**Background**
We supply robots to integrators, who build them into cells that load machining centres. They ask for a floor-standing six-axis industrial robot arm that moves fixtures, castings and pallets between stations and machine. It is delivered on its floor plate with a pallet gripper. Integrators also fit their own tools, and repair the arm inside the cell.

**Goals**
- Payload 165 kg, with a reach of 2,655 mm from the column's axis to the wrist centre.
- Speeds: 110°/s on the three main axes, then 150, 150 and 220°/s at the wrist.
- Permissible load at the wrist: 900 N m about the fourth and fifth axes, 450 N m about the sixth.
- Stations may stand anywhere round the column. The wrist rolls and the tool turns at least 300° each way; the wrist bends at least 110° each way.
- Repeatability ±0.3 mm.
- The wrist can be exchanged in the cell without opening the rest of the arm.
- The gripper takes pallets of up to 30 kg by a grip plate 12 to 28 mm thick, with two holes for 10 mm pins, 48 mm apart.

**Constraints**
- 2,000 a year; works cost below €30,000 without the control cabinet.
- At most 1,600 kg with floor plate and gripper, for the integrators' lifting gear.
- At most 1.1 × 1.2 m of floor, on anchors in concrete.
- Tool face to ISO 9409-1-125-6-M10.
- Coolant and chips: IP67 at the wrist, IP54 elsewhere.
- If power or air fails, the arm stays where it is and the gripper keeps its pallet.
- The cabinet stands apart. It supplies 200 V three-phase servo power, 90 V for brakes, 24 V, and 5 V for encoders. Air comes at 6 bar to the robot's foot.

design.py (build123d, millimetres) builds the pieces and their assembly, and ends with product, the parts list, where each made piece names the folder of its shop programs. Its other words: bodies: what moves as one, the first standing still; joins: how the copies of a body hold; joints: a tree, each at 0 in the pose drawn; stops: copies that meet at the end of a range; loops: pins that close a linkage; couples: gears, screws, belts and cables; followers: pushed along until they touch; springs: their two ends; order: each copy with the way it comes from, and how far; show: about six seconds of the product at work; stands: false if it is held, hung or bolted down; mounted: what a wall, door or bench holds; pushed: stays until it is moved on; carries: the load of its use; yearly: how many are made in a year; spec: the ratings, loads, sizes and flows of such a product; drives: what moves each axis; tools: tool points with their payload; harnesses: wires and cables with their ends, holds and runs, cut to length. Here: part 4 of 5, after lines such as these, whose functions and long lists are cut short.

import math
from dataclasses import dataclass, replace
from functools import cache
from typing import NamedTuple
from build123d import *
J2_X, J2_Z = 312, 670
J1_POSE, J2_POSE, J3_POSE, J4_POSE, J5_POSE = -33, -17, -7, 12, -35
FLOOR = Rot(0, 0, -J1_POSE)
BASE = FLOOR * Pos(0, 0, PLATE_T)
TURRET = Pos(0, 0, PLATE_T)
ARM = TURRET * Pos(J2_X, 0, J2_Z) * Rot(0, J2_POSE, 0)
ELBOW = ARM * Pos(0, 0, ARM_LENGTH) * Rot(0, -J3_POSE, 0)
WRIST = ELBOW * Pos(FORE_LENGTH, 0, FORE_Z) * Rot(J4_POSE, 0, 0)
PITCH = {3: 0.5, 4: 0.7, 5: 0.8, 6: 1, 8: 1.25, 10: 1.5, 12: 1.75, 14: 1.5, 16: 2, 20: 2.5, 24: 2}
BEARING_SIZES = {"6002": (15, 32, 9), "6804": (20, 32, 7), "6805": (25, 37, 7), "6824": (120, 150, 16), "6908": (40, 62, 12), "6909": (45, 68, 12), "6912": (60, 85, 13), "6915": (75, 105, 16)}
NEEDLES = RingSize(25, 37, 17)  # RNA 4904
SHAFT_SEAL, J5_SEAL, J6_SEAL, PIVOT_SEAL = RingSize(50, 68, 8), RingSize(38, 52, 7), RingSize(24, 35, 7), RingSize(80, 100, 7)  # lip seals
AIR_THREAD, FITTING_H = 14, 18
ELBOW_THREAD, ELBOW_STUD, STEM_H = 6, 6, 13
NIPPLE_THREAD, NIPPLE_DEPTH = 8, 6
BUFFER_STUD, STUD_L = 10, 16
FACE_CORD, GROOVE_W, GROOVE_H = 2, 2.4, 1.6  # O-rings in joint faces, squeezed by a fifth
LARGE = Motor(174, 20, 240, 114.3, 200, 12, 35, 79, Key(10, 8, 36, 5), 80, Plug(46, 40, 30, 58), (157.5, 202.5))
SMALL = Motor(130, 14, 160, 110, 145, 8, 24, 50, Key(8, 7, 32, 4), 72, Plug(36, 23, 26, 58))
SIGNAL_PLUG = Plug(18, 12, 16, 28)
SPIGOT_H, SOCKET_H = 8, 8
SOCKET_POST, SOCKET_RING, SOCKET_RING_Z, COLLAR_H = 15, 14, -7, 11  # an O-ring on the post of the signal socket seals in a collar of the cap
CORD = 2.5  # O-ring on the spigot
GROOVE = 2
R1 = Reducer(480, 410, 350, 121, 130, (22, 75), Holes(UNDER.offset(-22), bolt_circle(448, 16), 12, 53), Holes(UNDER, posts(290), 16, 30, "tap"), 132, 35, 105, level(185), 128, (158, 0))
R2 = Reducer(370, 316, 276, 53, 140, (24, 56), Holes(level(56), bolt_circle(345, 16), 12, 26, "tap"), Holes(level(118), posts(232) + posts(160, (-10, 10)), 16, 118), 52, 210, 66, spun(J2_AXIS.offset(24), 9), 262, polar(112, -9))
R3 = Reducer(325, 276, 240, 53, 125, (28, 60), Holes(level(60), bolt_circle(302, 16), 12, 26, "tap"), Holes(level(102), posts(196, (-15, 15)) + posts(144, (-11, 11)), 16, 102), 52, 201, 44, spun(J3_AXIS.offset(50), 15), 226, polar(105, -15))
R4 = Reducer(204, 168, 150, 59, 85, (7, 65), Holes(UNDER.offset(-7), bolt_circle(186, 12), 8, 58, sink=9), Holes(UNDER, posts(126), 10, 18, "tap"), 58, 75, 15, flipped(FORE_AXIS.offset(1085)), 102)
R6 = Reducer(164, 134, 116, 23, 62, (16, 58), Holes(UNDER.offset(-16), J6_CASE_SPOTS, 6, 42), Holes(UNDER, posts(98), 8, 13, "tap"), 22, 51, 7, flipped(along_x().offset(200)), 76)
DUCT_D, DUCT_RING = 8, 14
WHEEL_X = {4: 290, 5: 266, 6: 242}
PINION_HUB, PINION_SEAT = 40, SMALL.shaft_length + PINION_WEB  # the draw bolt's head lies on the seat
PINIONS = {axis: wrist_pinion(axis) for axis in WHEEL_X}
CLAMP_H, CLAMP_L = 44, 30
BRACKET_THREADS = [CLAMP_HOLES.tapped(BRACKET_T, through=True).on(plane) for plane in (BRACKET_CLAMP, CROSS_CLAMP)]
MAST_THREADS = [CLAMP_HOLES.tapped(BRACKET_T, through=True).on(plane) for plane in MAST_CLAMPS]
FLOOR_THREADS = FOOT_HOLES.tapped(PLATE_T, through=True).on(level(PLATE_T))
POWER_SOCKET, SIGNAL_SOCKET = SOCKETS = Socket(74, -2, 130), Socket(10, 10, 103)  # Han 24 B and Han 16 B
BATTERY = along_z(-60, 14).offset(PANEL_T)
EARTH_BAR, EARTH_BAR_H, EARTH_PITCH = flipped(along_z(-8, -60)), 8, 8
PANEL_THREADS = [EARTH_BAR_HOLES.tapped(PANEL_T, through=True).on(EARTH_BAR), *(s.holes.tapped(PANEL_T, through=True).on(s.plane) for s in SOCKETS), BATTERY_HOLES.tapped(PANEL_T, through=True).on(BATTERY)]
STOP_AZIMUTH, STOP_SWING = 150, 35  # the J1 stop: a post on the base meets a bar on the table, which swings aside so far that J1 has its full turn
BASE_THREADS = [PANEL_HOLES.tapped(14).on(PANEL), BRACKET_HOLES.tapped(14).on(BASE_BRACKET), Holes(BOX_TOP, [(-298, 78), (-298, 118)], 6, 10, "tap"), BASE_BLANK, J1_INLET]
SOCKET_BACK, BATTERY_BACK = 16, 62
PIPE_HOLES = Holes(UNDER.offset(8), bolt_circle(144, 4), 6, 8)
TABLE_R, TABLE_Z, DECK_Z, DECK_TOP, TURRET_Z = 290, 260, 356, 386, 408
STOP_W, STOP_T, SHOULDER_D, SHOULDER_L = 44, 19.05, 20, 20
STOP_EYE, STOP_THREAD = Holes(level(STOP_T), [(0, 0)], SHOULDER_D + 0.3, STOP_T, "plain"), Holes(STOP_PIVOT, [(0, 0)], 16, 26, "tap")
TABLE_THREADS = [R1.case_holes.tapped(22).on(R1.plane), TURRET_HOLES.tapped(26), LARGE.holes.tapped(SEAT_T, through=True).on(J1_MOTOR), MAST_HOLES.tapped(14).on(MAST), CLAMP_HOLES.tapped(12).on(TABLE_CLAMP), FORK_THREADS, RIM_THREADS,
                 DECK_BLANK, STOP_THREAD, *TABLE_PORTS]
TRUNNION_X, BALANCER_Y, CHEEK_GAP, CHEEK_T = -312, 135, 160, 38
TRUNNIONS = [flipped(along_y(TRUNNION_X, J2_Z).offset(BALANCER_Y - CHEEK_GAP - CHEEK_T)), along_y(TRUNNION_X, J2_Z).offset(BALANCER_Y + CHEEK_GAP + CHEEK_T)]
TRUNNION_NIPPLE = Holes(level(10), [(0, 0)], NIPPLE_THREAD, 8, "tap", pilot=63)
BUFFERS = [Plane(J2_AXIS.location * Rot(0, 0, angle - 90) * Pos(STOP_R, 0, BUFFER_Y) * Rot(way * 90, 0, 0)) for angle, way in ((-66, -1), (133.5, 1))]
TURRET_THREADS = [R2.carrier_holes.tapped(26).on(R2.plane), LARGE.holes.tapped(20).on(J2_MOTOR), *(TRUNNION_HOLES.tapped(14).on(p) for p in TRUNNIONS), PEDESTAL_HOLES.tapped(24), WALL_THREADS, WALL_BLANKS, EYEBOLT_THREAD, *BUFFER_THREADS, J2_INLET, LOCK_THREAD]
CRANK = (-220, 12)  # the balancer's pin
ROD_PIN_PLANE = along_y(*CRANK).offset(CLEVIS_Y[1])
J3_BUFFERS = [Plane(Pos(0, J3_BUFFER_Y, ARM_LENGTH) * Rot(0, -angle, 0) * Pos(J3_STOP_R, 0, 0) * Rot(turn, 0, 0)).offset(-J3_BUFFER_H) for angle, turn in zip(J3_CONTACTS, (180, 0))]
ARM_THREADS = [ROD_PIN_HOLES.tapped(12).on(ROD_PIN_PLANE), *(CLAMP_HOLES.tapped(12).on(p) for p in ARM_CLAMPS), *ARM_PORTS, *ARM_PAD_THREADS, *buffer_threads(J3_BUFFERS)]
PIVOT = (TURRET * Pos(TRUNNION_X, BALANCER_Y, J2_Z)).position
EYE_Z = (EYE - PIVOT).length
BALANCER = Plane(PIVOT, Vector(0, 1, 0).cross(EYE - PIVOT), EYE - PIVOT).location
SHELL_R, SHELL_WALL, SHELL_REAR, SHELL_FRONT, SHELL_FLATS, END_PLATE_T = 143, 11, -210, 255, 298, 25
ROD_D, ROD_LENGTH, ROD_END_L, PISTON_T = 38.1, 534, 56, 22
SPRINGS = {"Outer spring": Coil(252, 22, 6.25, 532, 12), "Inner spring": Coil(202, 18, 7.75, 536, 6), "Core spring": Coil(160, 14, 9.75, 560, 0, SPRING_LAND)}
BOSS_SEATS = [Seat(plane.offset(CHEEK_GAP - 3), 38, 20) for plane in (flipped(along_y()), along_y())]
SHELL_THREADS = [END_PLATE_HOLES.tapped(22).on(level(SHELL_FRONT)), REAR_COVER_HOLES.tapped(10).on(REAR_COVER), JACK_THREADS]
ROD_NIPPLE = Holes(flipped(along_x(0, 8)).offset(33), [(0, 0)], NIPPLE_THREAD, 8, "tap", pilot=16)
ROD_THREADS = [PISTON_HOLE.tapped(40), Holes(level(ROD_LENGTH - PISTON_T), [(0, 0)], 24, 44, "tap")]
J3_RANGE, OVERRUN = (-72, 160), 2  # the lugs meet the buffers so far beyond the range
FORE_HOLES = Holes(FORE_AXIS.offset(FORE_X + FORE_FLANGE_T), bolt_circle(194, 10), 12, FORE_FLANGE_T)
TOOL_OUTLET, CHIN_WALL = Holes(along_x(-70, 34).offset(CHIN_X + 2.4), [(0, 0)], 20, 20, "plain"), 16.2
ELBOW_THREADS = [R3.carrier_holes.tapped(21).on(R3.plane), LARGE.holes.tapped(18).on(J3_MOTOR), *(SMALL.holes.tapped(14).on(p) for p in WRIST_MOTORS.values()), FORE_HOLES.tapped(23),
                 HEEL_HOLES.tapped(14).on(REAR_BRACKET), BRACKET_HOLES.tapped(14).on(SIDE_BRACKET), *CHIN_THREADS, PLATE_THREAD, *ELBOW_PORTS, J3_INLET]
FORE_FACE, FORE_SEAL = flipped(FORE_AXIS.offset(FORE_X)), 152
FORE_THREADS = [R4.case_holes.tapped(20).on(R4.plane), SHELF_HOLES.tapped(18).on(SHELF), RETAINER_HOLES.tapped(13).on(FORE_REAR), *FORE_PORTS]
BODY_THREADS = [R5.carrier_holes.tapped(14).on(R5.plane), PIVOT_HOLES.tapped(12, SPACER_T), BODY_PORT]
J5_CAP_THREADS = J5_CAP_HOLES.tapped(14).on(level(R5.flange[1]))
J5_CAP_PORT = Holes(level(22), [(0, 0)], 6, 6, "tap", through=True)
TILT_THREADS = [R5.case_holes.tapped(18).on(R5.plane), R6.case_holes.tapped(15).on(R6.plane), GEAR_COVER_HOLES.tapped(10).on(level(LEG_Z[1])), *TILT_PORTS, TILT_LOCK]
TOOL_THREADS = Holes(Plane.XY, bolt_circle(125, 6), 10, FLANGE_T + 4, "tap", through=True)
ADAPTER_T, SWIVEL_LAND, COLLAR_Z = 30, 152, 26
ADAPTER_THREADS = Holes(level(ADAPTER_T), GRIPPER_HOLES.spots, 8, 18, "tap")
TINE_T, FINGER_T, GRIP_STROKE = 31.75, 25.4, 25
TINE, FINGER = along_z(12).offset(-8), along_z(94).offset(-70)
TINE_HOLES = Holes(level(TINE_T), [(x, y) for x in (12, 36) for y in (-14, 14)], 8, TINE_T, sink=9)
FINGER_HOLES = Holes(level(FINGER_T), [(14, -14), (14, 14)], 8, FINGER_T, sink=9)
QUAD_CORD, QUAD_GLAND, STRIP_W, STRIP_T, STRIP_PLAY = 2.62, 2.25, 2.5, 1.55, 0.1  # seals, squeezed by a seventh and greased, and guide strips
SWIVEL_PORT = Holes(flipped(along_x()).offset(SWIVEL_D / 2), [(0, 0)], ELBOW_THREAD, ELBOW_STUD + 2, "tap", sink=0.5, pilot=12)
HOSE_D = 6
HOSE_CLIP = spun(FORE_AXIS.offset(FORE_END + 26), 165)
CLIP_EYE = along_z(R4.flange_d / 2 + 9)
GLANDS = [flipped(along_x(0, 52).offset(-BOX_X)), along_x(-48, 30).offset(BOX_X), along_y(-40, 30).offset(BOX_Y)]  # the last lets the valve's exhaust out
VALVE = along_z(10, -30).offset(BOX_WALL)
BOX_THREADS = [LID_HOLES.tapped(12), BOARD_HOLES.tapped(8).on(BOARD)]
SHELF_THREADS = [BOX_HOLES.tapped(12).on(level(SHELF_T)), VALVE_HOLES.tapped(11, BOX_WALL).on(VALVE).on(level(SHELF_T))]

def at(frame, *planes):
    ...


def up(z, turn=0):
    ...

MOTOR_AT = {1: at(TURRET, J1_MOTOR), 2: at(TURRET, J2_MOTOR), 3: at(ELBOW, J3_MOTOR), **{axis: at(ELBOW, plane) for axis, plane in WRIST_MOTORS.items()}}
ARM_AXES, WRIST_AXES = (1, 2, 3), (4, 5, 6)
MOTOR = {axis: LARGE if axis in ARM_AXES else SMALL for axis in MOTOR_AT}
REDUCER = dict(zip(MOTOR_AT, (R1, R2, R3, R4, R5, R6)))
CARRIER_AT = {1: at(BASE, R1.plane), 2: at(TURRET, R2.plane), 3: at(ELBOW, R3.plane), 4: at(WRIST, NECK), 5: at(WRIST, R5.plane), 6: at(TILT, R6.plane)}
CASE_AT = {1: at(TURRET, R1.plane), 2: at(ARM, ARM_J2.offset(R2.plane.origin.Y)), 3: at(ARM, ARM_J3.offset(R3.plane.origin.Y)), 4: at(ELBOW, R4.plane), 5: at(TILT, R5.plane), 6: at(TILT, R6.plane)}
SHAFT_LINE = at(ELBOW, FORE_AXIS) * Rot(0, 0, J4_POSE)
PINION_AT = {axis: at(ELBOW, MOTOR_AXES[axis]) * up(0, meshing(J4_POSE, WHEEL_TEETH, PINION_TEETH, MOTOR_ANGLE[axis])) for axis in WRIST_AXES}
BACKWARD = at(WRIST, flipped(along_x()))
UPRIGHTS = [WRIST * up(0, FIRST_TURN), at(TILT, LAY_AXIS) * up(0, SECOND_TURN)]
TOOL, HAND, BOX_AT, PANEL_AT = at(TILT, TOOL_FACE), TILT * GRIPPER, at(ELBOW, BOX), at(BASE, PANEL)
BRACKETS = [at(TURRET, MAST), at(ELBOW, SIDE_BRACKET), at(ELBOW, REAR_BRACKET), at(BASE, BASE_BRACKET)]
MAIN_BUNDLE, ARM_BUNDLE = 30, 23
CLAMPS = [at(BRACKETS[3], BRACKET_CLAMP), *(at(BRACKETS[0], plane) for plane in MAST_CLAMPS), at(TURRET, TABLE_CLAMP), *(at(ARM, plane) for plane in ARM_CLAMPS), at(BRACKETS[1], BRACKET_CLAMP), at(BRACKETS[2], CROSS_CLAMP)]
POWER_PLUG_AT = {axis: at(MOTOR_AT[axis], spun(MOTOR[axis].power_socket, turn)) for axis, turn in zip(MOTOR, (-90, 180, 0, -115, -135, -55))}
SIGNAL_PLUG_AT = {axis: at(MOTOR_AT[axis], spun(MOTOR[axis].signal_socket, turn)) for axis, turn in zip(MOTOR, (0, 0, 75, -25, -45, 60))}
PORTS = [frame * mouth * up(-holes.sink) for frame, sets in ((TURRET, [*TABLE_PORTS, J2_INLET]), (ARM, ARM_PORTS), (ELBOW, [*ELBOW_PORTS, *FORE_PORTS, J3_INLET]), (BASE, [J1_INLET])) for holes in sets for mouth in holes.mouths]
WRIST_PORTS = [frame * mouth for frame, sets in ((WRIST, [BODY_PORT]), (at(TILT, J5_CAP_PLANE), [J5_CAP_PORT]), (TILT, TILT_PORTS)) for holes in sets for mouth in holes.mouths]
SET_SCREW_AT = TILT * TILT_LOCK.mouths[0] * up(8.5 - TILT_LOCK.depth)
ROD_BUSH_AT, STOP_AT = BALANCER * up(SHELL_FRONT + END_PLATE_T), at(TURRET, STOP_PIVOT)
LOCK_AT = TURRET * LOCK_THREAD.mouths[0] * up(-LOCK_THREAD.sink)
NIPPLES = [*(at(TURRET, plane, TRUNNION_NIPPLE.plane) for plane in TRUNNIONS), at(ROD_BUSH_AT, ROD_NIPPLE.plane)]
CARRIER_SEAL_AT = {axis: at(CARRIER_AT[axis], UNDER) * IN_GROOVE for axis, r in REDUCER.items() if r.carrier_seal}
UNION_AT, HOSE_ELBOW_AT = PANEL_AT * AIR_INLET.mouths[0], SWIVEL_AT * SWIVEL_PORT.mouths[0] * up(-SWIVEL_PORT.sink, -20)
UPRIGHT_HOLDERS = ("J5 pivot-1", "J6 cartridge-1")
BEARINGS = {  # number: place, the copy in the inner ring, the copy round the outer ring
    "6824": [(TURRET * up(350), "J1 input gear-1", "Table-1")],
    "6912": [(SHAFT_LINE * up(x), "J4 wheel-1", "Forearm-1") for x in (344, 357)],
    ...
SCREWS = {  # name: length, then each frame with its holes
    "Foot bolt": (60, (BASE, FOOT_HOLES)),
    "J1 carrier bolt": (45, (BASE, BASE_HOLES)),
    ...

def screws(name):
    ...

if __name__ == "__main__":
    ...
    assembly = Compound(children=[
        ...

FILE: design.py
        *screws("Tine screw"),  # Tine screw
        *screws("Shelf screw"),  # Shelf screw
        *screws("Box screw"),  # Box screw
        *screws("Lid screw"),  # Lid screw
        *screws("Valve screw"),  # Valve screw
        *screws("Board screw"),  # Board screw
        *screws("Bracket screw"),  # Bracket screw
        *screws("Clamp screw"),  # Clamp screw
    ])


# ---------------------------------------------------------------- the product
def spot(frame, *point):
    return [round(v, 3) for v in (frame * Pos(*point)).position]


def way(frame, *direction):
    return [round(v, 6) for v in (frame * Pos(*(direction or (0, 0, 1)))).position - frame.position]


def copies(name, *numbers):
    return [f"{name}-{k}" for k in numbers]


def single(*names):
    return [f"{name}-1" for name in names]


def screw_set(name, *sets):
    """The copies of a screw in the given sets of holes, or in all."""
    counts = [len(holes.spots) for _, holes in SCREWS[name][1:]]
    return [f"{name}-{sum(counts[:k]) + n + 1}" for k in sets or range(len(counts)) for n in range(counts[k])]


def screw_sets(*names):
    return [copy for name in names for copy in screw_set(name)]


def of_motor(axis, *parts):
    return [f"Large {part}-{axis}" if axis in ARM_AXES else f"Small {part}-{axis - 3}" for part in parts]


def motor_bolts(axis):
    return ("Large motor bolt", axis - 1) if axis in ARM_AXES else ("Small motor bolt", axis - 4)


def stator_side(*axes):
    return [copy for axis in axes for copy in (*of_motor(axis, "motor", "brake", "encoder", "cap", "gasket", "O-ring", "plug"), f"Signal plug-{axis}", f"Socket O-ring-{axis}", *screw_set(*motor_bolts(axis)), *screw_set("Cap screw", axis - 1))]


def case_side(axis):
    return [f"J{axis} reducer case-1", *copies(f"J{axis} main bearing", 1, 2)]


def carrier_side(axis):
    return [f"J{axis} carrier-1", *copies(f"J{axis} cycloid disc", 1, 2)]


def reducer_parts(axis):
    """The input gears of J2 and J3 come loose, and go in on their motors."""
    return [*case_side(axis), *carrier_side(axis), *copies(f"J{axis} crankshaft", 1, 2, 3), *([] if axis in (2, 3) else [f"J{axis} input gear-1"])]


def bearing(number, k=1):
    return [f"Bearing {number} inner-{k}", f"Bearing {number} outer-{k}"]


YELLOW, DARK_GREY, BLACK, RED = "#f2c200 paint", "#45453f paint", "#1c1c1c paint", "#c0202a plastic"
IRON, GEAR_STEEL, SHAFT_STEEL, MILD_STEEL, ALUMINIUM = "ductile iron", "case-hardening steel 16MnCr5", "alloy steel 42CrMo4", "mild steel S235", "aluminium 6061-T6"
MADE = [  # material, finish, pieces
    (MILD_STEEL, DARK_GREY, "Floor plate", "Connector plate"),
    (MILD_STEEL, YELLOW, "Rear cover", "Gear cover", "Cable bracket", "Cable mast"),
    (IRON, DARK_GREY, "Base"),
    (IRON, YELLOW, "Table", "Turret", "Lower arm", "Balancer shell", "End plate", "Elbow housing", "Wrist body", "Tilt housing"),
    ("aluminium A356", YELLOW, "Forearm"),  # T6, from the foundry
    (GEAR_STEEL, "steel", "Centre gear", "J1 pinion", "J4 pinion", "J5 pinion", "J6 pinion", "J4 wheel", "J5 wheel", "J6 wheel", "J5 mitre pinion", "J5 mitre", "J6 mitre pinion", "J6 mitre", "J6 end mitre", "J6 spur gear"),
    (SHAFT_STEEL, "steel", "J4 shaft", "J5 shaft", "J6 shaft", "Upright shaft"),
    (SHAFT_STEEL, "blackened steel", "Trunnion pin", "Rod pin"),
    ("structural steel S355", "blackened steel", "Stop post"),
    ("bearing steel 100Cr6", "steel", "Seal sleeve"),
    ("steel C45", "blackened steel", "Swing stop", "Bearing retainer", "Lock sleeve"),
    ("acetal (POM)", "black plastic", "Pipe liner"),
    ("hardened shaft steel", "chrome", "Balancer rod"),
    ("steel C45", "steel", "Cable pipe", "Piston", "J5 cartridge", "J6 cartridge", "J5 pivot", "Mesh spacer", "Tool flange"),
    ("phosphor bronze", "bronze", "Rod bush", "Trunnion bush"),
    ("spring steel", "blackened steel", *SPRINGS),
    (ALUMINIUM, YELLOW, "J5 cap"),
    (ALUMINIUM, "aluminium", "Tool adapter", "Tine", "Finger", "Shelf"),
    ("PC-ABS V0", RED, "Large cap", "Small cap"),
    ("foam", "black rubber", "Large gasket", "Small gasket"),  # closed-cell NBR
    ("FR4", "green plastic", "Valve board"),
    (ALUMINIUM, "aluminium", "Swivel ring"),
    (MILD_STEEL, "zinc steel", "Swivel stay"),
]
pieces = {name: {"folder": name.lower().replace(" ", "_"), "material": material, "finish": finish} for material, finish, *names in MADE for name in names}


def bought(what, finish, grams, material="steel", **more):
    return {"bought": what, "finish": finish, "material": material, "grams": grams, **more}


def male(size, start, end, pitch=0):
    return [{"male": True, "d": size, "pitch": pitch or PITCH[size], "from": [0, 0, start], "to": [0, 0, end]}]


for size, m, what, kg in (("Large", LARGE, "AC servo motor 200 V 5.5 kW 30 Nm 37 A 4000 rpm with 90 V 35 Nm brake and absolute encoder", 28), ("Small", SMALL, "AC servo motor 200 V 2.5 kW 12 Nm 15 A 4000 rpm with 90 V 12 Nm brake and absolute encoder", 11)):
    for part, finish, share in (("motor", BLACK, 630), ("rotor", "steel", 260), ("brake", "steel", 100), ("encoder", "black plastic", 10)):
        pieces[f"{size} {part}"] = bought(what, finish, kg * share)
    pieces[f"{size} O-ring"] = {"bought": f"ORING {m.spigot - 2 * GROOVE:g}x{CORD}"}
for axis, r in REDUCER.items():
    for part, finish, share in (("reducer case", "#262626 paint", 350), ("carrier", "steel", 360), ("cycloid disc", "steel", 85), ("crankshaft", "steel", 19), ("main bearing", "steel", 12), ("input gear", "steel", 26)):
        pieces[f"J{axis} {part}"] = bought(f"two-stage cycloidal reducer {r.flange_d} mm, ratio {r.ratio}, sealed, with main bearings", finish, r.kg * share)
FACE_RINGS = {  # diameter, and the copy in whose groove it lies
    **{f"J{axis} case O-ring": (r.case_seal, f"J{axis} reducer case-1") for axis, r in REDUCER.items()},
    **{f"J{axis} carrier O-ring": (REDUCER[axis].carrier_seal, f"J{axis} carrier-1") for axis in CARRIER_SEAL_AT}, "Forearm O-ring": (FORE_SEAL, "Forearm-1"), "Duct O-ring": (DUCT_RING, "J1 carrier-1"),
    "Gripper O-ring": (DUCT_RING, "Tool adapter-1"),
}
for name, (d, _) in FACE_RINGS.items():
    pieces[name] = {"bought": f"ORING {d - FACE_CORD}x{FACE_CORD}"}
for number, (d, outside, width) in BEARING_SIZES.items():
    for ring, share in (("inner", 0.0012), ("outer", 0.0030)):
        pieces[f"Bearing {number} {ring}"] = bought(f"ball bearing {number}-2RS C3 {d}x{outside}x{width}", "steel", round((outside**2 - d**2) * width * share))
for name, (length, (_, holes), *_) in SCREWS.items():  # class 12.9, set with thread locker, except the lock bolt
    pieces[name] = {"bought": f"ISO4762 M{holes.size}x{length}"}
ROD_END = "rod end with a PTFE-lined spherical plain bearing, 25 mm, M24x2, with lock nut"
GRIPPER_UNIT = "guided clamp cylinder, bore 63, stroke 25, shut by springs with 900 N, opened by 6 bar through its base, needle roller guide for 300 Nm"
pieces |= {
    "Anchor": bought("chemical floor anchor M20 with nut and washer", "zinc steel", 280),
    "Power socket": bought("Han 24 B bulkhead housing with two levers, frame with PE contact, modules: three C (40 A), two E (16 A), one DD", "grey paint", 360, "aluminium"),
    "Signal socket": bought("Han 16 B bulkhead housing with two levers and a 40 D crimp insert", "grey paint", 260, "aluminium"),
    "Battery box": bought("panel battery box with screw lid, 1 A fuse and four 1.5 V D cells", "black plastic", 690, "ABS"),
    "Earth terminal": bought("earth terminal bar, 7 lugs for 10 mm2, with toothed lock washers", "brass", 45, "brass"),
    "Hose elbow": bought("push-in swivel elbow M6 for 6 mm hose, with sealing ring", "nickel", 14, "brass", threads=male(ELBOW_THREAD, 0, -ELBOW_STUD)),
    "Hose clip": bought("cable tie 760x7.6 with a saddle clip for 6 mm hose", "grey plastic", 11, "PA6"),
    "Swivel seal": bought("quad ring AS568-163, 152.07x2.62 NBR 80, for rotary use", "black rubber", 3, "rubber NBR"),
    "Guide strip": bought(f"filled PTFE guide strip {STRIP_W}x{STRIP_T}, cut for a {SWIVEL_LAND} mm rod", "brown plastic", 5, "PTFE", flexible=True),
    "Air union": bought("push-in bulkhead union M14x1.5 for 6 mm hose", "nickel", 35, "brass", threads=male(AIR_THREAD, 0, -FITTING_H)),
    "Union nut": bought("bulkhead nut M14x1.5", "nickel", 4, "brass", threads=[thread | {"male": False} for thread in male(AIR_THREAD, 0, 5)]),
    "Cover O-ring": bought("O-ring 200x2 NBR", "black rubber", 3, "rubber NBR"),
    "Box vent": bought("push-in breather plug 12 mm with silencer", "black rubber", 3, "rubber EPDM"),
    "Grease screw": {"bought": "ISO4026 M6x6"},
    "Pallet pin": {"bought": "ISO2338 10x20"},
    "Pipe seal": bought("radial shaft seal DIN 3760 100x120x12 NBR", "black rubber", 60, "rubber NBR"),
    **{name: bought("radial shaft seal {}x{}x{} NBR".format(*size), "black rubber", grams, "rubber NBR")
       for name, size, grams in (("Shaft seal", SHAFT_SEAL, 22), ("J5 hub seal", J5_SEAL, 11), ("J6 hub seal", J6_SEAL, 6), ("Pivot seal", PIVOT_SEAL, 34))},
    "Needle bearing": bought("needle roller bearing RNA 4904 {}x{}x{}".format(*NEEDLES), "steel", 52),
    "Socket O-ring": {"bought": f"ORING {SOCKET_RING - FACE_CORD}x{FACE_CORD}"},
    "Rod wiper": bought("metal-cased rod wiper 38.1x47.6x6.35", "black rubber", 9, "rubber NBR"),
    "Grease nipple": bought("grease nipple DIN 71412 A M8", "zinc steel", 5, threads=male(NIPPLE_THREAD, 0, -NIPPLE_DEPTH)),
    "Shoulder screw": bought("shoulder screw ISO 7379 20x20 M16, class 12.9", "blackened steel", 155, threads=male(STOP_THREAD.size, 0, -22)),
    "Forearm washer": {"bought": "ISO7089 M12"},
    "Turret dowel": {"bought": "ISO2338 12x30"},
    "Diamond pin": bought("diamond locating pin, hardened, shank 12 p6 x 16, head 11.94 x 14", "steel", 21),
    "Set screw": {"bought": "ISO4026 M6x8"},
    "Tool dowel": {"bought": "ISO2338 10x20"},
    "Stop buffer": bought("rubber buffer 50x30 with M10 stud", "black rubber", 105, "rubber NR", threads=male(BUFFER_STUD, 0, -STUD_L)),
    "Elbow buffer": bought("rubber buffer 40x15 with M10 stud", "black rubber", 70, "rubber NR", threads=male(BUFFER_STUD, 0, -STUD_L)),
    "Rod end": bought(ROD_END, "zinc steel", 540, threads=male(24, -ROD_END_L, -94)),
    "Rod end ball": bought(ROD_END, "chrome", 60),
    "Flat key": bought("parallel key DIN 6885-3 8x5x22", "steel", 6),
    "Small key": bought("parallel key DIN 6885 5x5x14", "steel", 3),
    "Gripper body": bought(GRIPPER_UNIT, BLACK, 1750, "aluminium"),
    "Gripper jaw": bought(GRIPPER_UNIT, "blackened steel", 530),
    "Box": bought("die-cast enclosure 206x148x102 IP66", "#8d8b82 paint", 950, "aluminium"),
    "Box lid": bought("lid with gasket for enclosure 206x148", "#8d8b82 paint", 440, "aluminium"),
    "Large grommet": bought("strain-relief grommet 20 mm for an 11 mm lead", "black rubber", 9, "rubber EPDM"),
    "Outlet grommet": bought("strain-relief grommet 20 mm for an 11 mm lead, 16 mm wall", "black rubber", 12, "rubber EPDM"),
    "Small grommet": bought("strain-relief grommet 12 mm for a 6 mm lead", "black rubber", 4, "rubber EPDM"),
    "Valve": bought("3/2 solenoid valve 24 V 2 W, normally closed, with push-in ports", "aluminium", 120, "aluminium"),
    "Large plug": bought("keyed right-angle plug M40, 3 + PE + 2, 70 A, 10 mm2", "black plastic", 260, "zinc"),
    "Small plug": bought("keyed right-angle plug M23, 5 + PE, 28 A, 2.5 mm2", "black plastic", 130, "zinc"),
    "Signal plug": bought("keyed right-angle plug M12, 8 pins, screened", "black plastic", 25, "zinc"),
    "Main clamp": bought(f"split cable clamp, {MAIN_BUNDLE} mm", "black plastic", 60, "PP"),
    "Arm clamp": bought(f"split cable clamp, {ARM_BUNDLE} mm", "grey plastic", 65, "PP"),
    "Grease plug": bought("hex socket screw plug M12 with captive seal", "blackened steel", 16, threads=male(12, 0, -12)),
}
TAPPED = {
    "Floor plate": [FLOOR_THREADS], "Base": BASE_THREADS, "Connector plate": PANEL_THREADS, "Table": TABLE_THREADS, "Turret": TURRET_THREADS, "Lower arm": ARM_THREADS,
    "Balancer shell": SHELL_THREADS, "Balancer rod": ROD_THREADS, "Elbow housing": ELBOW_THREADS, "Forearm": FORE_THREADS, "Wrist body": BODY_THREADS, "Tilt housing": TILT_THREADS,
    "Trunnion pin": [TRUNNION_NIPPLE], "Rod bush": [ROD_NIPPLE], "J5 cap": [J5_CAP_PORT], "Tool flange": [TOOL_THREADS], "Tool adapter": [ADAPTER_THREADS], "Swivel ring": [SWIVEL_PORT], "Shelf": SHELF_THREADS, "Cable bracket": BRACKET_THREADS, "Cable mast": MAST_THREADS, "Box": BOX_THREADS,
    "Gripper body": [TINE_HOLES.tapped(15).on(TINE)], "Gripper jaw": [FINGER_HOLES.tapped(12).on(FINGER)],
    "Large motor": [LARGE.cap_threads], "Small motor": [SMALL.cap_threads], "Large rotor": [LARGE.draw_thread], "Small rotor": [SMALL.draw_thread],
    "J1 carrier": [R1.carrier_holes, PIPE_HOLES.tapped(14)], "J2 reducer case": [R2.case_holes], "J3 reducer case": [R3.case_holes], "J4 carrier": [R4.carrier_holes], "J5 reducer case": [J5_CAP_THREADS], "J6 carrier": [R6.carrier_holes],
}
for name, sets in TAPPED.items():
    pieces[name]["threads"] = [{"male": False, "d": h.size, "pitch": PITCH[h.size], "from": spot(mouth, 0, 0, -h.sink), "to": spot(mouth, 0, 0, -h.depth)} for h in sets for mouth in h.mouths]
for size, m in (("Large", LARGE), ("Small", SMALL)):  # the plugs' coupling nuts
    for part, kind, plug, socket in (("motor", size, m.plug, m.power_socket.location), ("encoder", "Signal", SIGNAL_PLUG, m.signal_socket.location)):
        pieces[f"{size} {part}"].setdefault("threads", []).append({"male": True, "d": plug.socket, "pitch": 1, "from": spot(socket), "to": spot(socket, 0, 0, SOCKET_H)})
        pieces[f"{kind} plug"]["threads"] = [{"male": False, "d": plug.socket, "pitch": 1, "from": [0, 0, 0], "to": [0, 0, SOCKET_H]}]

WASHERS = copies("Forearm washer", *range(1, len(FORE_HOLES.spots) + 1))
bodies = {
    "base": [*single("Floor plate", "Base", "Cable pipe", "Pipe liner", "Stop post"), *carrier_side(1)],
    "turret": [*single("Table", "Turret", "Pipe seal", "Shoulder screw", "Cable mast", "Arm clamp", "Lock sleeve"), *copies("Main clamp", 2, 3), *case_side(1), *carrier_side(2), *stator_side(1, 2), *single("Turret dowel", "Diamond pin"), *copies("Stop buffer", 1, 2),
               *copies("Trunnion pin", 1, 2), *copies("Grease plug", 1, 2, 3, 4), *screw_sets("J1 case bolt", "Turret bolt", "Pedestal bolt", "Lock bolt", "J2 carrier bolt", "Trunnion screw"), *screw_set("Bracket screw", 0), *screw_set("Clamp screw", 1, 2, 3),
               *copies("Grease nipple", 1, 2), *screw_set("Cover screw", 2), *screw_set("Blanking screw", 1)],
    "swing stop": single("Swing stop"),
    "lower arm": [*single("Lower arm", "Rod pin", "Rod end ball"), *case_side(2), *case_side(3), *copies("Arm clamp", 2, 3), *copies("Elbow buffer", 1, 2), *copies("Grease plug", 5, 6, 7, 8), *screw_sets("Arm bolt", "Rod pin screw"), *screw_set("Clamp screw", 4, 5)],
    "balancer": [*single("Balancer shell", "End plate", "Rear cover", "Rod bush", "Rod wiper", *SPRINGS), "Grease nipple-3", *copies("Trunnion bush", 1, 2), *screw_set("End plate bolt"), *screw_set("Cover screw", 1)],
    "balancer rod": single("Balancer rod", "Piston", "Piston bolt", "Rod end"),
    "forearm": [*single("Elbow housing", "Forearm", "Bearing retainer", "Shelf", "Box", "Box lid", "Large grommet", "Small grommet", "Outlet grommet", "Box vent", "Valve", "Valve board", "Hose clip"), *carrier_side(3), *case_side(4), *stator_side(3, 4, 5, 6), *copies("Cable bracket", 1, 2),
                *copies("Arm clamp", 4, 5), *copies("Shaft seal", 1, 2), *copies("Grease plug", 9, 10, 11, 12, 13), *WASHERS, *screw_set("Bracket screw", 1, 2), *screw_set("Clamp screw", 6, 7),
                *screw_sets("J3 carrier bolt", "Forearm bolt", "Retainer screw", "J4 case bolt", "Shelf screw", "Box screw", "Lid screw", "Valve screw", "Board screw")],
    "wrist": [*single("Wrist body", "J5 cartridge", "J5 pivot", "Mesh spacer", "Grease screw"), *carrier_side(4), *carrier_side(5), *screw_sets("Wrist bolt", "J5 carrier bolt", "Pivot screw")],
    "hand": [*single("Tilt housing", "Gear cover", "Cover O-ring", "J5 cap", "J6 cartridge", "Set screw", "Pivot seal"), *copies("Grease screw", 2, 3, 4, 5, 6), *case_side(5), *case_side(6),
             *single("Swivel ring", "Swivel stay", "Hose elbow"), *copies("Swivel seal", 1, 2), *copies("Guide strip", 1, 2), *screw_sets("J5 case bolt", "J5 cap bolt", "J6 case bolt", "Gear cover screw")],
    "flange": [*single("Tool flange", "Tool dowel", "Tool adapter", "Gripper body", "Tine"), *carrier_side(6), *screw_sets("Flange bolt", "Adapter bolt", "Tine screw"), *screw_set("Gripper screw", 0)],
    "finger": [*single("Gripper jaw", "Finger"), *copies("Pallet pin", 1, 2), *screw_set("Gripper screw", 1)],
    "J1 centre gear": single("Centre gear", "J1 input gear"),
    "J1 rotor": [*of_motor(1, "rotor"), *single("J1 pinion", "Draw bolt")],
    **{f"J{axis} rotor": [*of_motor(axis, "rotor"), f"J{axis} input gear-1", f"Draw bolt-{axis}"] for axis in (2, 3)},
    **{f"J{axis} rotor": [*of_motor(axis, "rotor"), f"J{axis} pinion-1", f"Pinion bolt-{axis - 3}"] for axis in WRIST_AXES},
    "J4 shaft": [*single("J4 shaft", "J4 wheel", "J4 input gear", "J5 hub seal"), "Flat key-1", *copies("Seal sleeve", 1, 2)],
    "J5 shaft": [*single("J5 shaft", "J5 wheel", "J5 mitre pinion", "J6 hub seal", "Needle bearing"), "Flat key-2"],
    "J6 shaft": [*single("J6 shaft", "J6 wheel", "J6 mitre pinion"), "Small key-1"],
    "J5 input": single("J5 mitre", "J5 input gear"),
    "J6 first upright": ["Upright shaft-1", "J6 mitre-1", "J6 spur gear-1", *copies("Small key", 2, 3)],
    "J6 second upright": ["Upright shaft-2", "J6 mitre-2", "J6 spur gear-2", *copies("Small key", 4, 5)],
    "J6 input": single("J6 end mitre", "J6 input gear"),
    **{f"J{axis} crank {k}": [f"J{axis} crankshaft-{k}"] for axis in REDUCER for k in (1, 2, 3)},
}


def body_of(copy):
    return next(name for name, members in bodies.items() if copy in members)


RING_FITS = [(ring, mate) for number, fitted in BEARINGS.items() for k, (_, *mates) in enumerate(fitted, 1) for ring, mate in zip(bearing(number, k), mates)]
for ring, mate in RING_FITS:
    bodies[body_of(mate)].append(ring)
for name, (_, mate) in FACE_RINGS.items():
    bodies[body_of(mate)] += single(name)
# Except for the pair in the forearm, the small bearings are pressed on their shafts only: their outer rings are set with retaining compound, or float where another bearing locates
FLOATING_RINGS = [*single("Bearing 6805 outer", "Bearing 6824 outer", "Bearing 6915 outer"), "Bearing 6908 outer-2"]
PRESSED_RINGS = [(ring, mate) for ring, mate in RING_FITS if "inner" in ring or mate == "Forearm-1"]
BONDED_RINGS = [fit for fit in RING_FITS if fit not in PRESSED_RINGS and fit[0] not in FLOATING_RINGS]
PRESS_FITS = [
    single("Stop post", "Base"), single("Pipe liner", "Cable pipe"), single("Rod wiper", "Rod bush"), single("J5 cartridge", "Wrist body"),
    *((seal, "Forearm-1") for seal in copies("Shaft seal", 1, 2)), single("J5 hub seal", "J4 wheel"), single("J6 hub seal", "J5 wheel"), single("Pivot seal", "Tilt housing"),
    *PRESSED_RINGS, single("Centre gear", "J1 input gear"), single("Pipe seal", "Table"), single("Turret dowel", "Table"), single("Diamond pin", "Table"), single("Tool dowel", "Tool flange"),
    single("Rod bush", "End plate"), ("Trunnion bush-1", "Balancer shell-1"), ("Trunnion bush-2", "Balancer shell-1"), ("Pallet pin-1", "Finger-1"), ("Pallet pin-2", "Finger-1"),
    *(single(f"J{axis} wheel", f"J{axis} shaft") for axis in WRIST_AXES),
    *zip(copies("Flat key", 1, 2), single("J4 shaft", "J5 shaft")), *zip(copies("Small key", 1, 2, 3, 4, 5), single("J6 shaft") + copies("Upright shaft", 1, 1, 2, 2)),
    *zip(copies("J6 mitre", 1, 2), copies("Upright shaft", 1, 2)), *zip(copies("J6 spur gear", 1, 2), copies("Upright shaft", 1, 2)),
    single("J5 mitre", "J5 input gear"), single("J6 end mitre", "J6 input gear"), single("J5 pivot", "Wrist body"), single("J6 cartridge", "Tilt housing"),
]


def hinge(name, on, moves, frame, *direction, travel=None):
    return {"name": name, "type": "hinge", "on": on, "moves": moves, "at": spot(frame), "axis": way(frame, *direction), **({"range": travel} if travel else {})}


def spindle(name, on, frame):
    return hinge(name, on, name, frame)


def gearing(follows, drive, ratio, follower, driver, **more):
    return {"follows": follows, "drive": drive, "ratio": ratio, "between": [follower, driver], **more}


def reduction(follows, axis, sign=1):
    return gearing(follows, f"J{axis} crank 1", sign * REDUCER[axis].ratio / REDUCER[axis].pins, f"J{axis} input gear-1", f"J{axis} crankshaft-1", unit=True)


def eye_distance(j2):
    return ((TURRET * Pos(J2_X, BALANCER_Y, J2_Z) * Rot(0, j2, 0) * Pos(CRANK[0], 0, CRANK[1])).position - PIVOT).length


def put(names, frame=None, travel=0):
    """A step of assembly: the copies come in along the frame's z, from below if travel is negative."""
    step = {"put": [names] if isinstance(names, str) else names}
    return step | {"from": way(frame, 0, 0, math.copysign(1, travel)), "travel": abs(travel)} if travel else step


def fasten(name, k=0):
    length, *sets = SCREWS[name]
    return put(screw_set(name, k), at(sets[k][0], sets[k][1].plane), length + sets[k][1].sink + 20)


def one_by_one(step):
    return [step | {"put": [copy]} for copy in step["put"]]


def group(name, *steps):
    return {"group": name, "steps": list(steps)}


def motor_steps(axis, *gear):
    place = MOTOR_AT[axis]
    way_in = [way(place, 0, 0, max(PINIONS[axis].face[1], PINION_SEAT + 8) + 3), way(place, 250, 0, 0)] if axis in WRIST_AXES else [way(place, 0, 0, 400)]
    return [group(f"J{axis} motor", put(of_motor(axis, "motor", "rotor", "brake", "encoder")), put(of_motor(axis, "gasket"), place, 60), put(f"Socket O-ring-{axis}", place, 30),
                  put(of_motor(axis, "cap"), place, 60), fasten("Cap screw", axis - 1), put(of_motor(axis, "O-ring"), place, -100), *gear),
            {"put": [f"@J{axis} motor"], "path": way_in}, *one_by_one(fasten(*motor_bolts(axis)) | {"travel": MOTOR[axis].length + 40})]


def sealed_reducer(axis):
    place = CARRIER_AT[axis]
    carrier_ring = [put(f"J{axis} carrier O-ring-1", place, -40)] if axis in CARRIER_SEAL_AT else []
    return group(f"J{axis} reducer", put(reducer_parts(axis)), put(f"J{axis} case O-ring-1", place, 120), *carrier_ring)


def clamp_copy(k):
    return f"Main clamp-{k + 1}" if k < 3 else f"Arm clamp-{k - 2}"


def put_clamp(k):
    return put(clamp_copy(k), CLAMPS[k], 80)


def bracket_steps(k):
    return [put(f"Cable bracket-{k}" if k else "Cable mast-1", BRACKETS[k], 100), fasten("Bracket screw", k)]


def keyed_shaft(shaft, keys, frame, *before):
    return [put(shaft), *before, put(keys, frame * Rot(0, 90, 0), 20)]


def upright_group(k):
    place = UPRIGHTS[k - 1]
    return group(f"upright {k}",
                 group(f"upright shaft {k}", *keyed_shaft(f"Upright shaft-{k}", f"Small key-{2 * k}", place), put(f"J6 mitre-{k}", place, -40), put(bearing("6805", 2 * k), place, 90), put(bearing("6805", 2 * k + 1), place, 90)),
                 put(f"@upright shaft {k}"), put(UPRIGHT_HOLDERS[k - 1], place, 90), put(bearing("6002", k), place, 50), put(f"Small key-{2 * k + 1}", place * Rot(0, 90, 0), 40))


# The harness is laid into the open clamps. That of the base is shut on it outside, and goes in on its bracket through the connector box. The J2 brake and the lock bolt hold the arm until the balancer is in; then the bolt gets its sleeve
order = [
    put("Floor plate-1"), put(copies("Anchor", *range(1, 7)), FLOOR, 60),
    group("swing unit", sealed_reducer(1), put("@J1 reducer"), put("Cable pipe-1", BASE, -230), fasten("Pipe screw"), put("Centre gear-1", BASE, 80), put(bearing("6824"), BASE, 60), put("Table-1", BASE, 150), fasten("J1 case bolt"),
          put("Pipe seal-1", BASE, 100), put("Pipe liner-1", BASE, 230), put("Duct O-ring-1", BASE, -20), group("base", put("Base-1"), put("Stop post-1", BASE, -260), fasten("Blanking screw")), put("@base", BASE, -60), fasten("J1 carrier bolt"),
          put("Swing stop-1", STOP_AT, 60), put("Shoulder screw-1", STOP_AT, 60)),
    put("@swing unit", BASE, 100), *one_by_one(fasten("Foot bolt")), *bracket_steps(0), fasten("Cover screw", 2), *(put(f"Grease plug-{k + 1}", PORTS[k], 80) for k in range(3)),
    put(single("Turret dowel", "Diamond pin"), BASE, 40), put("Turret-1", BASE, 400), fasten("Turret bolt"), fasten("Pedestal bolt"), fasten("Blanking screw", 1), *(put(f"Stop buffer-{k}", at(TURRET, plane), 30) for k, plane in enumerate(BUFFERS, 1)),
    *motor_steps(1, put("J1 pinion-1", MOTOR_AT[1], -90), fasten("Draw bolt")),
    sealed_reducer(2), put("@J2 reducer", CARRIER_AT[2], 350), fasten("J2 carrier bolt"), put("Lower arm-1", CASE_AT[2], 400), fasten("Arm bolt", 0),
    *(put(f"Elbow buffer-{k}", at(ARM, plane), 20) for k, plane in enumerate(J3_BUFFERS, 1)),
    *motor_steps(2, put("J2 input gear-1", MOTOR_AT[2], -90), fasten("Draw bolt", 1)),
    group("elbow", sealed_reducer(3), put("Elbow housing-1"), put("@J3 reducer", CARRIER_AT[3], 150), fasten("J3 carrier bolt"), *bracket_steps(1)),
    put("@elbow", CASE_AT[3], -400), fasten("Arm bolt", 1),

    group("forearm",
          group("J4 shaft", *keyed_shaft("J4 shaft-1", "Flat key-1", SHAFT_LINE), put("J4 wheel-1", SHAFT_LINE, -90), put("Bearing retainer-1", SHAFT_LINE, 710), put(bearing("6912", 1), SHAFT_LINE, 710), put(bearing("6912", 2), SHAFT_LINE, 710),
                put("Seal sleeve-2", SHAFT_LINE, 710), put("J5 hub seal-1", SHAFT_LINE, -40)),
          group("J5 shaft", *keyed_shaft("J5 shaft-1", "Flat key-2", SHAFT_LINE), put("J5 wheel-1", SHAFT_LINE, -50), put(bearing("6908"), SHAFT_LINE, 960), put("J6 hub seal-1", SHAFT_LINE, -40)),
          group("J6 shaft", *keyed_shaft("J6 shaft-1", "Small key-1", SHAFT_LINE), put("J6 wheel-1", SHAFT_LINE, -50), put(bearing("6805"), SHAFT_LINE, -20), put(bearing("6805", 6), SHAFT_LINE, 1000)),
          sealed_reducer(4), put("Forearm-1"), put("Forearm O-ring-1", SHAFT_LINE, -20), put("Shaft seal-2", SHAFT_LINE, -60), put("@J4 shaft", SHAFT_LINE, -1030), fasten("Retainer screw"),
          put("Seal sleeve-1", SHAFT_LINE, 110), put("Shaft seal-1", SHAFT_LINE, 110), put("@J4 reducer", SHAFT_LINE, 70), fasten("J4 case bolt"), put("@J5 shaft", SHAFT_LINE, -1030), put("@J6 shaft", SHAFT_LINE, -1030)),
    put("@forearm", SHAFT_LINE, 140), *one_by_one(put(WASHERS, SHAFT_LINE, 60)), *one_by_one(fasten("Forearm bolt")),
    *(step for axis in WRIST_AXES for step in motor_steps(axis, put(f"J{axis} pinion-1", PINION_AT[axis], 60), fasten("Pinion bolt", axis - 4) | {"travel": 80})),
    {"put": ["Cable bracket-2"], "path": [way(BRACKETS[2], 0, 0, 5), way(BRACKETS[2], -150, 0, 0)]}, fasten("Bracket screw", 2),
    *motor_steps(3, put("J3 input gear-1", MOTOR_AT[3], -90), fasten("Draw bolt", 2)),
    group("wrist",
          group("mitre nest", group("inner mitre", put("J6 mitre pinion-1"), put("Needle bearing-1", BACKWARD, 130), put(bearing("6804"), BACKWARD, 30)),
                put("J5 mitre pinion-1"), put("@inner mitre", BACKWARD, -140), put(bearing("6909"), BACKWARD, 150), put("J5 cartridge-1", BACKWARD, 150), put(bearing("6908", 2), BACKWARD, 40)),
          group("J5 drive", sealed_reducer(5), put("@J5 reducer"), put("J5 mitre-1", WRIST, 40)), group("J6 drive", sealed_reducer(6), put("@J6 reducer"), put("J6 end mitre-1", TOOL, -30)), upright_group(1), upright_group(2),
          put("Wrist body-1"), put("@mitre nest", BACKWARD, 200), {"put": ["Tilt housing-1"], "path": [way(WRIST, 0, 0, -2), way(TOOL, 0, 0, 220)]},
          put("@J5 drive", WRIST, -90), fasten("J5 carrier bolt"), fasten("J5 case bolt"), put("Mesh spacer-1", WRIST, 60), put("Pivot seal-1", WRIST, 60), put("@upright 1", WRIST, 110), fasten("Pivot screw"),
          put(bearing("6915"), WRIST, 60), put("@upright 2", WRIST, 110), put("Set screw-1", SET_SCREW_AT, 40), put("J6 spur gear-1", WRIST, 50), put("J6 spur gear-2", WRIST, 50), put("Cover O-ring-1", WRIST, 20), put("Gear cover-1", WRIST, 20), fasten("Gear cover screw"),
          put("J5 cap-1", WRIST, -30), fasten("J5 cap bolt"), put("@J6 drive", TOOL, 70), fasten("J6 case bolt"), put("Swivel stay-1", TOOL, 40), fasten("J6 case bolt", 1),
          group("tool flange", put("Tool flange-1"), put("Tool dowel-1", TOOL, 30)), put("@tool flange", TOOL, 30), fasten("Flange bolt")),
    put("@wrist", SHAFT_LINE, 200), *one_by_one(fasten("Wrist bolt")),
    *(put(f"Grease plug-{k}", place, 40) for k, place in enumerate(PORTS[3:], 4)), *(put(f"Grease screw-{k}", place, 30) for k, place in enumerate(WRIST_PORTS, 1)),
    group("rotary union", group("swivel ring", put("Swivel ring-1"), *(put(f"{name}-{k}", TOOL, travel) for name in ("Swivel seal", "Guide strip") for k, travel in ((1, -20), (2, 20)))),
          put("Tool adapter-1"), put("@swivel ring", TOOL, -40)),
    put("@rotary union", TOOL, 40), fasten("Adapter bolt"), put("Gripper O-ring-1", TOOL, 20), put(single("Gripper body", "Gripper jaw"), TOOL, 30), fasten("Gripper screw", 0), put("Hose elbow-1", HOSE_ELBOW_AT, 60),
    put("Hose clip-1") | {"in_place": "tied"},
    group("finger", put("Finger-1"), put(copies("Pallet pin", 1, 2), HAND, 30)), put("@finger", TOOL, 50), fasten("Gripper screw", 1), put("Tine-1", TOOL, 100), fasten("Tine screw"),
    put("Shelf-1", ELBOW, 60), fasten("Shelf screw"), put("Box-1", ELBOW, 60), fasten("Box screw"), put("Large grommet-1", at(BOX_AT, GLANDS[0]), 30), put("Small grommet-1", at(BOX_AT, GLANDS[1]), 30),
    put("Box vent-1", at(BOX_AT, GLANDS[2]), 30), put("Outlet grommet-1", at(ELBOW, TOOL_OUTLET.plane), 40), put("Valve-1", ELBOW, 120), fasten("Valve screw"), put("Valve board-1", ELBOW, 120), fasten("Board screw"),
    *(put_clamp(k) for k in range(1, len(CLAMPS))), *(step for axis in MOTOR for step in (put(of_motor(axis, "plug"), POWER_PLUG_AT[axis], 30), put(f"Signal plug-{axis}", SIGNAL_PLUG_AT[axis], 30))),
    *(fasten("Clamp screw", k) for k in range(1, len(CLAMPS))), group("base clamp", put("Cable bracket-3"), put_clamp(0), fasten("Clamp screw")),
    {"put": ["@base clamp"], "path": [way(BASE, -3, 0, 0), way(BASE, 0, 40, 20), way(BASE, -300, 0, 0)]}, fasten("Bracket screw", 3),
    group("balancer",
          group("piston", put("Balancer rod-1"), put("Piston-1", BALANCER, -30), fasten("Piston bolt")), group("guide", put("End plate-1"), put("Rod bush-1", BALANCER, 80), put("Rod wiper-1", BALANCER, 20), put("Grease nipple-3", NIPPLES[2], 20)),
          put("Balancer shell-1"), *(put(f"Trunnion bush-{k}", at(BALANCER, seat.plane), 30) for k, seat in enumerate(BOSS_SEATS, 1)), put("@piston", BALANCER, 480),
          *(put(f"{name}-1", BALANCER, 540) for name in reversed(SPRINGS)), put("@guide", BALANCER, 160), fasten("End plate bolt"), put(single("Rod end", "Rod end ball"), BALANCER, 50)),
    {"put": ["@balancer"], "path": [[-12, 0, 0], [-150, 0, 300], [-500, 0, 0]]},
    *(step for k, plane in enumerate(TRUNNIONS) for step in (put(f"Trunnion pin-{k + 1}", at(TURRET, plane), 80), fasten("Trunnion screw", k), put(f"Grease nipple-{k + 1}", NIPPLES[k], 20))),
    put("Rod pin-1", at(ARM, ROD_PIN_PLANE), 180), fasten("Rod pin screw"), put("Rear cover-1", BALANCER, -20), fasten("Cover screw", 1), put("Lock sleeve-1", LOCK_AT, 60), fasten("Lock bolt"),
    group("connector panel", put("Connector plate-1"), put(single("Power socket", "Signal socket", "Battery box", "Air union"), PANEL_AT, 80), *(fasten("Socket screw", k) for k in range(3)),
          put("Union nut-1", PANEL_AT, -80), put("Earth terminal-1", PANEL_AT, -80), fasten("Earth screw")),
    put("@connector panel", PANEL_AT, 170), fasten("Cover screw", 0), put("Box lid-1", ELBOW, 30), fasten("Lid screw"),
]


# ---------------------------------------------------------------- wiring
# The controller stands in its own cabinet, and all leads end at the two sockets of the base. Its rails are:
#   200 V three-phase from one amplifier channel an axis: at 0.82 Nm/A, 37 A to each of J1 to J3 (10 mm2) and 15 A to each of J4 to J6 (2.5 mm2), from the power socket to the motors' plugs
#   90 V DC from its brake unit, 0.5 A to each brake (0.5 mm2), in the same plugs; its stop buttons open the amplifier's contactor and this rail, and the brakes close
#   5 V, 0.2 A to each encoder, with the serial pair to its axis card, in one screened cable from the signal socket to each signal plug
#   6 V from the battery box, through two splices and six pairs of wires, each crimped together with its core of an encoder cable; it keeps the turn counts
#   24 V from its output RO1, 0.1 A, from the signal socket through the valve board to the gripper's valve
# These are the stall currents, and only J2 and J3 hold such a load for long; a start or a stop takes up to 2.5 times as much for half a second. Each is earthed at the bar on the connector plate.
# Air at 6 bar goes from the union in the base to that valve, and from there through a hose and the rotary union of J6 to the gripper. Air opens the gripper and its springs shut it, so it holds if current, air or the hose fails.
def socket_end(copy, socket, amps):
    place = at(PANEL_AT, socket.plane)
    return {"on": "Connector plate-1", "drawn": copy, "by": "heavy-duty", "keyed": "by coding pins", "amps": amps, "at": spot(place, 0, 0, -SOCKET_BACK), "out": way(place, 0, 0, -1)}


def plug_end(axis, copy, part, by, plug, places):
    return {"on": of_motor(axis, part)[0], "drawn": copy, "by": by, "at": spot(places[axis], plug.reach, 0, plug.height), "out": way(places[axis], 1, 0, 0), "keyed": "by its key, and the length of its lead"}


def end(on, by, frame, point, out):
    return {"on": on, "by": by, "at": spot(frame, *point), "out": way(frame, *out)}


def breakout(frame, point, along):
    return {"at": spot(frame, *point), "along": way(frame, *Vector(along).normalized())}


def led(frame, *points):
    return [spot(frame, *point) for point in points]


def covered(cover, *via):
    return {"via": list(via), "cover": cover}


def wire_kind(mm2, colour):
    return f"{mm2} mm2 flex PTFE 600 V {colour}"


def motor_wires(axis):
    """Earth is on the plug's leading contact, which is bonded to its shell."""
    mm2, amps, phase_pins, brake_pins = (10, 37, "UVW", "+-") if axis in ARM_AXES else (2.5, 15, "126", "45")
    return [*([f"J{axis} {phase}", f"power.{3 * axis - 2 + k}", f"motor {axis}.{phase_pins[k]}", wire_kind(mm2, "black"), amps] for k, phase in enumerate("UVW")),
            *([f"J{axis} BRAKE{pole}", f"power.{20 + 2 * axis + k}", f"motor {axis}.{brake_pins[k]}", wire_kind(0.5, colour), 0.5] for k, (pole, colour) in enumerate((("+", "red"), ("-", "blue")))),
            ["PE", f"earth.{axis}", f"motor {axis}.PE", wire_kind(mm2, "green-yellow"), 0]]


def battery_wires(net, pole, splice, colour):
    return [[net, f"battery.{pole}", f"{splice}.1", f"AWG24 {colour}", 0.06], *([net, f"{splice}.1", f"signal.{6 * axis - 2 + pole}", f"AWG26 {colour}", 0.01] for axis in MOTOR)]


def encoder_cable(axis):
    cores = [("5V", "red", 0.2), ("0V", "black", 0.2), (f"J{axis} DATA+", "white", 0.01), (f"J{axis} DATA-", "brown", 0.01), ("6V", "pink", 0.01), ("BATTERY 0V", "grey", 0.01)]
    return {"kind": "6x0.2 screened robot cable", "from": "signal", "to": f"encoder {axis}", "cores": [[net, str(6 * axis - 6 + pin), str(pin), colour, load] for pin, (net, colour, load) in enumerate(cores, 1)]}


CLAMP_NAMES = ("base", "swing", "wing", "table", "arm foot", "arm head", "elbow side", "elbow rear")
VALVE_AT, HOSE = at(BOX_AT, VALVE), {"kind": "PU hose", "d": HOSE_D}
harnesses = [
    {"name": "Arm", "after": "Signal plug-6",
     "ends": {"power": socket_end("Power socket-1", POWER_SOCKET, 40) | {"mm2": 10}, "signal": socket_end("Signal socket-1", SIGNAL_SOCKET, 5),
              **{name: {"by": "splice", **breakout(BASE, (-255, y, 139), (0, -1, 0))} for name, y in (("plus", 130), ("minus", 100))},
              "battery": end("Battery box-1", "lead", at(PANEL_AT, BATTERY), (20, 0, -BATTERY_BACK), (0, 0, -1)),
              "earth": end("Earth terminal-1", "ferrule", at(PANEL_AT, EARTH_BAR), (0, 0, EARTH_BAR_H), (0, 0, 1)) | {"row": way(PANEL_AT, 1, 0, 0), "pitch": EARTH_PITCH},
              "air": end("Air union-1", "fitting", UNION_AT, (0, 0, -FITTING_H), (0, 0, -1)),
              **{f"motor {axis}": plug_end(axis, *of_motor(axis, "plug"), "motor", f"M{m.plug.socket} 6", m.plug, POWER_PLUG_AT) for axis, m in MOTOR.items()},
              **{f"encoder {axis}": plug_end(axis, f"Signal plug-{axis}", "encoder", "M12 8", SIGNAL_PLUG, SIGNAL_PLUG_AT) for axis in MOTOR},
              "board": {"board": "Valve board-1", "ref": "J1"}, "valve": end("Valve-1", "fitting", VALVE_AT, (-24, 0, 20), (-1, 0, 0))},
     "holds": {**{name: {"by": clamp_copy(k), "after": screw_set("Clamp screw", k)[-1] if k else "@base clamp", **breakout(CLAMPS[k], (0, 0, CLAMP_H / 2), (1, 0, 0))} for k, name in enumerate(CLAMP_NAMES)},
               "J1": breakout(TURRET, (-135, -125, 480), (-0.3, -0.6, 0.7)), "J2": breakout(TURRET, (150, -150, 485), (0.8, -0.6, 0)),
               "sleeve top": breakout(ELBOW, (-106, -36, 201), (-0.35, -0.05, -1)), "sleeve end": breakout(ELBOW, (-160, -16, 25), (-0.1, -0.2, -1)), "J3": breakout(ELBOW, (-158, -45, -52), (0.2, -0.5, -0.85)), "chin": breakout(ELBOW, (140, -140, -20), (0.3, 0, 1)),
               "outlet": {"by": "Outlet grommet-1", **breakout(at(ELBOW, TOOL_OUTLET.plane), (0, 0, 0), (0, 0, 1))}, "box": {"by": "Large grommet-1", **breakout(at(BOX_AT, GLANDS[0]), (0, 0, 5), (0, 0, 1))}},
     "runs": [covered("ties", "power", 200, "base"), covered("ties", "signal", 220, "base"), covered("ties", "earth", 250, "base"), ["air", 270, "base"], ["battery", 70, "plus", 32, "minus", 120, "signal"],
              ["base", 690, *led(BASE, (-80, 0, 52), (0, 0, 110), (0, 0, 200), (0, 0, 380)), "swing"],
              covered("sleeve", "swing", 250, *led(TURRET, (28, 30, 688)), "wing", 340, *led(TURRET, (10, 62, 470), (-60, 20, 440), (-105, -60, 445)), "J1"),
              covered("sleeve", "J1", 135, "motor 1"), ["J1", 325, *led(TURRET, (-185, -140, 590), (-170, -148, 690)), "encoder 1"],
              covered("sleeve", "wing", 340, *led(TURRET, (40, 66, 470), (80, 25, 455), (84, -40, 485), (110, -95, 490)), "J2"),
              covered("sleeve", "J2", 160, *led(TURRET, (205, -205, 535)), "motor 2"), ["J2", 275, *led(TURRET, (270, -255, 490)), "encoder 2"],
              covered("sleeve", "wing", 245, *led(TURRET, (22, 90, 460), (10, 170, 415)), "table", 700, *led(TURRET, (130, 340, 450), (250, 340, 640), (280, 275, 850)), "arm foot",
                      630, *led(ARM, (38, 235, 410), (38, 185, 520), (38, 185, 620), (38, 235, 725)), "arm head", 890, *led(ARM, (20, 300, 1000)), *led(ELBOW, (110, 400, 120), (240, 390, 280)), "elbow side",
                      480, *led(ELBOW, (215, 168, 280), (150, 156, 284), (70, 154, 290), (20, 130, 298), (-30, 98, 300), (-76, 78, 274)), "elbow rear"),
              covered("grey sleeve", "elbow rear", 100, "sleeve top"), covered("grey conduit 44", "sleeve top", 186, "sleeve end"), covered("sleeve", "sleeve end", 85, "J3"),
              covered("sleeve", "J3", 240, *led(ELBOW, (-135, -140, -130)), "motor 3"), ["J3", 335, *led(ELBOW, (-130, -170, -140), (-95, -245, -90)), "encoder 3"],
              covered("sleeve", "J3", 440, *led(ELBOW, (-106, -100, -128), (-13, -125, -154), (81, -135, -125)), "chin"),
              covered("sleeve", "chin", 195, *led(ELBOW, (185, -160, 70)), "motor 4"), covered("sleeve", "chin", 325, *led(ELBOW, (195, -165, 90), (180, -165, 190)), "motor 5"),
              ["chin", 300, *led(ELBOW, (110, -185, 85), (25, -190, 112)), "encoder 4"], ["chin", 385, *led(ELBOW, (110, -200, 95), (25, -190, 200)), "encoder 5"],
              covered("sleeve", "elbow side", 225, *led(ELBOW, (215, 160, 360)), "motor 6"), ["elbow side", 370, *led(ELBOW, (200, 180, 345), (60, 175, 375)), "encoder 6"],
              ["chin", 225, *led(ELBOW, (150, -100, 35), (200, -70, 34)), "outlet"],
              covered("grey sleeve", "outlet", 690, *led(ELBOW, (415, -75, 22), (505, -85, 55), (528, -95, 130), (485, -100, 214), (420, -70, 305), (425, -20, 375)), "box"), ["box", 135, "board"], ["box", 110, "valve"]],
     "wires": [*(wire for axis in MOTOR for wire in motor_wires(axis)), ["PE", "power.PE", "earth.7", wire_kind(10, "green-yellow"), 0],
               *battery_wires("6V", 1, "plus", "red"), *battery_wires("BATTERY 0V", 2, "minus", "black")],
     "cables": [*map(encoder_cable, MOTOR), {"kind": "2x0.25 robot cable", "from": "signal", "to": "board", "cores": [["RO1", "39", "1", "brown", 0.1], ["0V", "40", "2", "blue", 0.1]]}, {**HOSE, "from": "air", "to": "valve"}]},
    {"name": "Valve lead", "after": "Signal plug-6", "ends": {"board": {"board": "Valve board-1", "ref": "J2"}, "coil": end("Valve-1", "lead", VALVE_AT, (0, 11, 48), (0, 1, 0))},
     "runs": [["board", 80, "coil"]], "wires": [["COIL", "board.1", "coil.1", "AWG24 red", 0.1], ["0V", "board.2", "coil.2", "AWG24 black", 0.1]]},
    {"name": "Gripper hose", "after": "Signal plug-6",
     "ends": {"valve": end("Valve-1", "fitting", VALVE_AT, (24, -4, 22), (1, 0, 0)), "swivel": end("Hose elbow-1", "fitting", HOSE_ELBOW_AT, (-FITTING_H, 0, STEM_H), (-1, 0, 0))},
     "holds": {"box": {"by": "Small grommet-1", **breakout(at(BOX_AT, GLANDS[1]), (0, 0, 5), (0, 0, 1))},
               "band": {"by": "Hose clip-1", **breakout(at(ELBOW, HOSE_CLIP, CLIP_EYE), (0, 0, 0), (0, 0, 1))}},
     "runs": [["valve", 80, "box", 350, *led(ELBOW, (815, -52, 350), (900, -85, 285), (980, -105, 250)), "band",
               1200, *led(ELBOW, (1125, -112, 195), (1130, -115, 0), (1140, -120, -171), (1225, -135, -251), (1320, -155, -171), (1345, -165, 30)), "swivel"]],
     "cables": [{**HOSE, "kind": "PU hose white", "from": "valve", "to": "swivel"}]},
]

product = {
    "name": "Six-axis industrial robot, 165 kg",
    "yearly": 2000,
    "pieces": pieces,
    "bodies": bodies,
    "joins": [*([*pair, "press"] for pair in PRESS_FITS), *([copy, "Box-1", "snap"] for copy in single("Large grommet", "Small grommet", "Box vent")), [*single("Outlet grommet", "Elbow housing"), "snap"],
              [*single("Hose clip", "J4 reducer case"), "clamp"],
              *([*pair, "glue"] for pair in (*BONDED_RINGS, single("Needle bearing", "J5 mitre pinion"), *((sleeve, "J4 shaft-1") for sleeve in copies("Seal sleeve", 1, 2)))),  # retaining compound
              *([f"Grease screw-{k}", wall_of, "glue"] for k, wall_of in enumerate(single("Wrist body", "J5 cap", *["Tilt housing"] * 4), 1))],  # thread sealant
    # All ranges are the controller's. J1, J2 and J3 meet their stops one or two degrees beyond
    "joints": [
        hinge("J1", "base", "turret", TURRET * up(TABLE_Z), travel=[-180 - J1_POSE, 180 - J1_POSE]),
        hinge("J2", "turret", "lower arm", CASE_AT[2] * up(60), travel=[-60 - J2_POSE, 76 - J2_POSE]),
        # 232 degrees against the lower arm; with J2's travel that is 368 against the horizon, as the controller counts it
        hinge("J3", "lower arm", "forearm", CASE_AT[3] * up(60), 0, 0, -1, travel=[limit - J3_POSE for limit in J3_RANGE]),
        hinge("J4", "forearm", "wrist", CASE_AT[4] * up(30), 0, 0, -1, travel=[-360 - J4_POSE, 360 - J4_POSE]),
        hinge("J5", "wrist", "hand", WRIST, travel=[-125 - J5_POSE, 125 - J5_POSE]),
        hinge("J6", "hand", "flange", TOOL * up(-40), travel=[-360, 360]),
        {"name": "grip", "type": "slide", "on": "flange", "moves": "finger", "at": spot(HAND, 58, 0, -60), "axis": way(HAND), "range": [0, GRIP_STROKE]},
        hinge("stop swing", "turret", "swing stop", STOP_AT * up(SHOULDER_L / 2), travel=[-STOP_SWING, STOP_SWING]),
        hinge("balancer swing", "turret", "balancer", BALANCER, 0, 1, 0, travel=[-29, 14]),
        {"name": "balancer stroke", "type": "slide", "on": "balancer", "moves": "balancer rod", "at": spot(BALANCER, 0, 0, SHELL_FRONT), "axis": way(BALANCER), "range": [math.floor(eye_distance(-3) - EYE_Z), math.ceil(eye_distance(76) - EYE_Z)]},
        spindle("J1 centre gear", "turret", TURRET * up(350)),
        spindle("J1 rotor", "turret", MOTOR_AT[1]),
        spindle("J2 rotor", "turret", MOTOR_AT[2]),
        spindle("J3 rotor", "forearm", MOTOR_AT[3]),
        *(spindle(f"J{axis} shaft", "forearm", SHAFT_LINE * up(WHEEL_X[axis])) for axis in WRIST_AXES),
        *(spindle(f"J{axis} rotor", "forearm", PINION_AT[axis]) for axis in WRIST_AXES),
        spindle("J5 input", "wrist", CARRIER_AT[5]),
        spindle("J6 first upright", "wrist", UPRIGHTS[0] * up(50)),
        spindle("J6 second upright", "hand", UPRIGHTS[1] * up(50)),
        spindle("J6 input", "hand", TOOL * up(-40)),
        *(spindle(f"J{axis} crank {k}", body_of(f"J{axis} carrier-1"), at(CARRIER_AT[axis], crank) * up(r.at(0.5))) for axis, r in REDUCER.items() for k, crank in enumerate(r.cranks, 1)),
    ],
    "followers": [{"joint": "stop swing", "between": single("Swing stop", "Stop post"), "pushed": True}],
    "stops": [{"joint": "stop swing", "at": angle, "between": single("Swing stop", "Table")} for angle in (-STOP_SWING, STOP_SWING)],
    "loops": [{"between": ["balancer rod", "lower arm"], "at": spot(BALANCER, 0, 0, EYE_Z), "axis": [0, 1, 0]}],
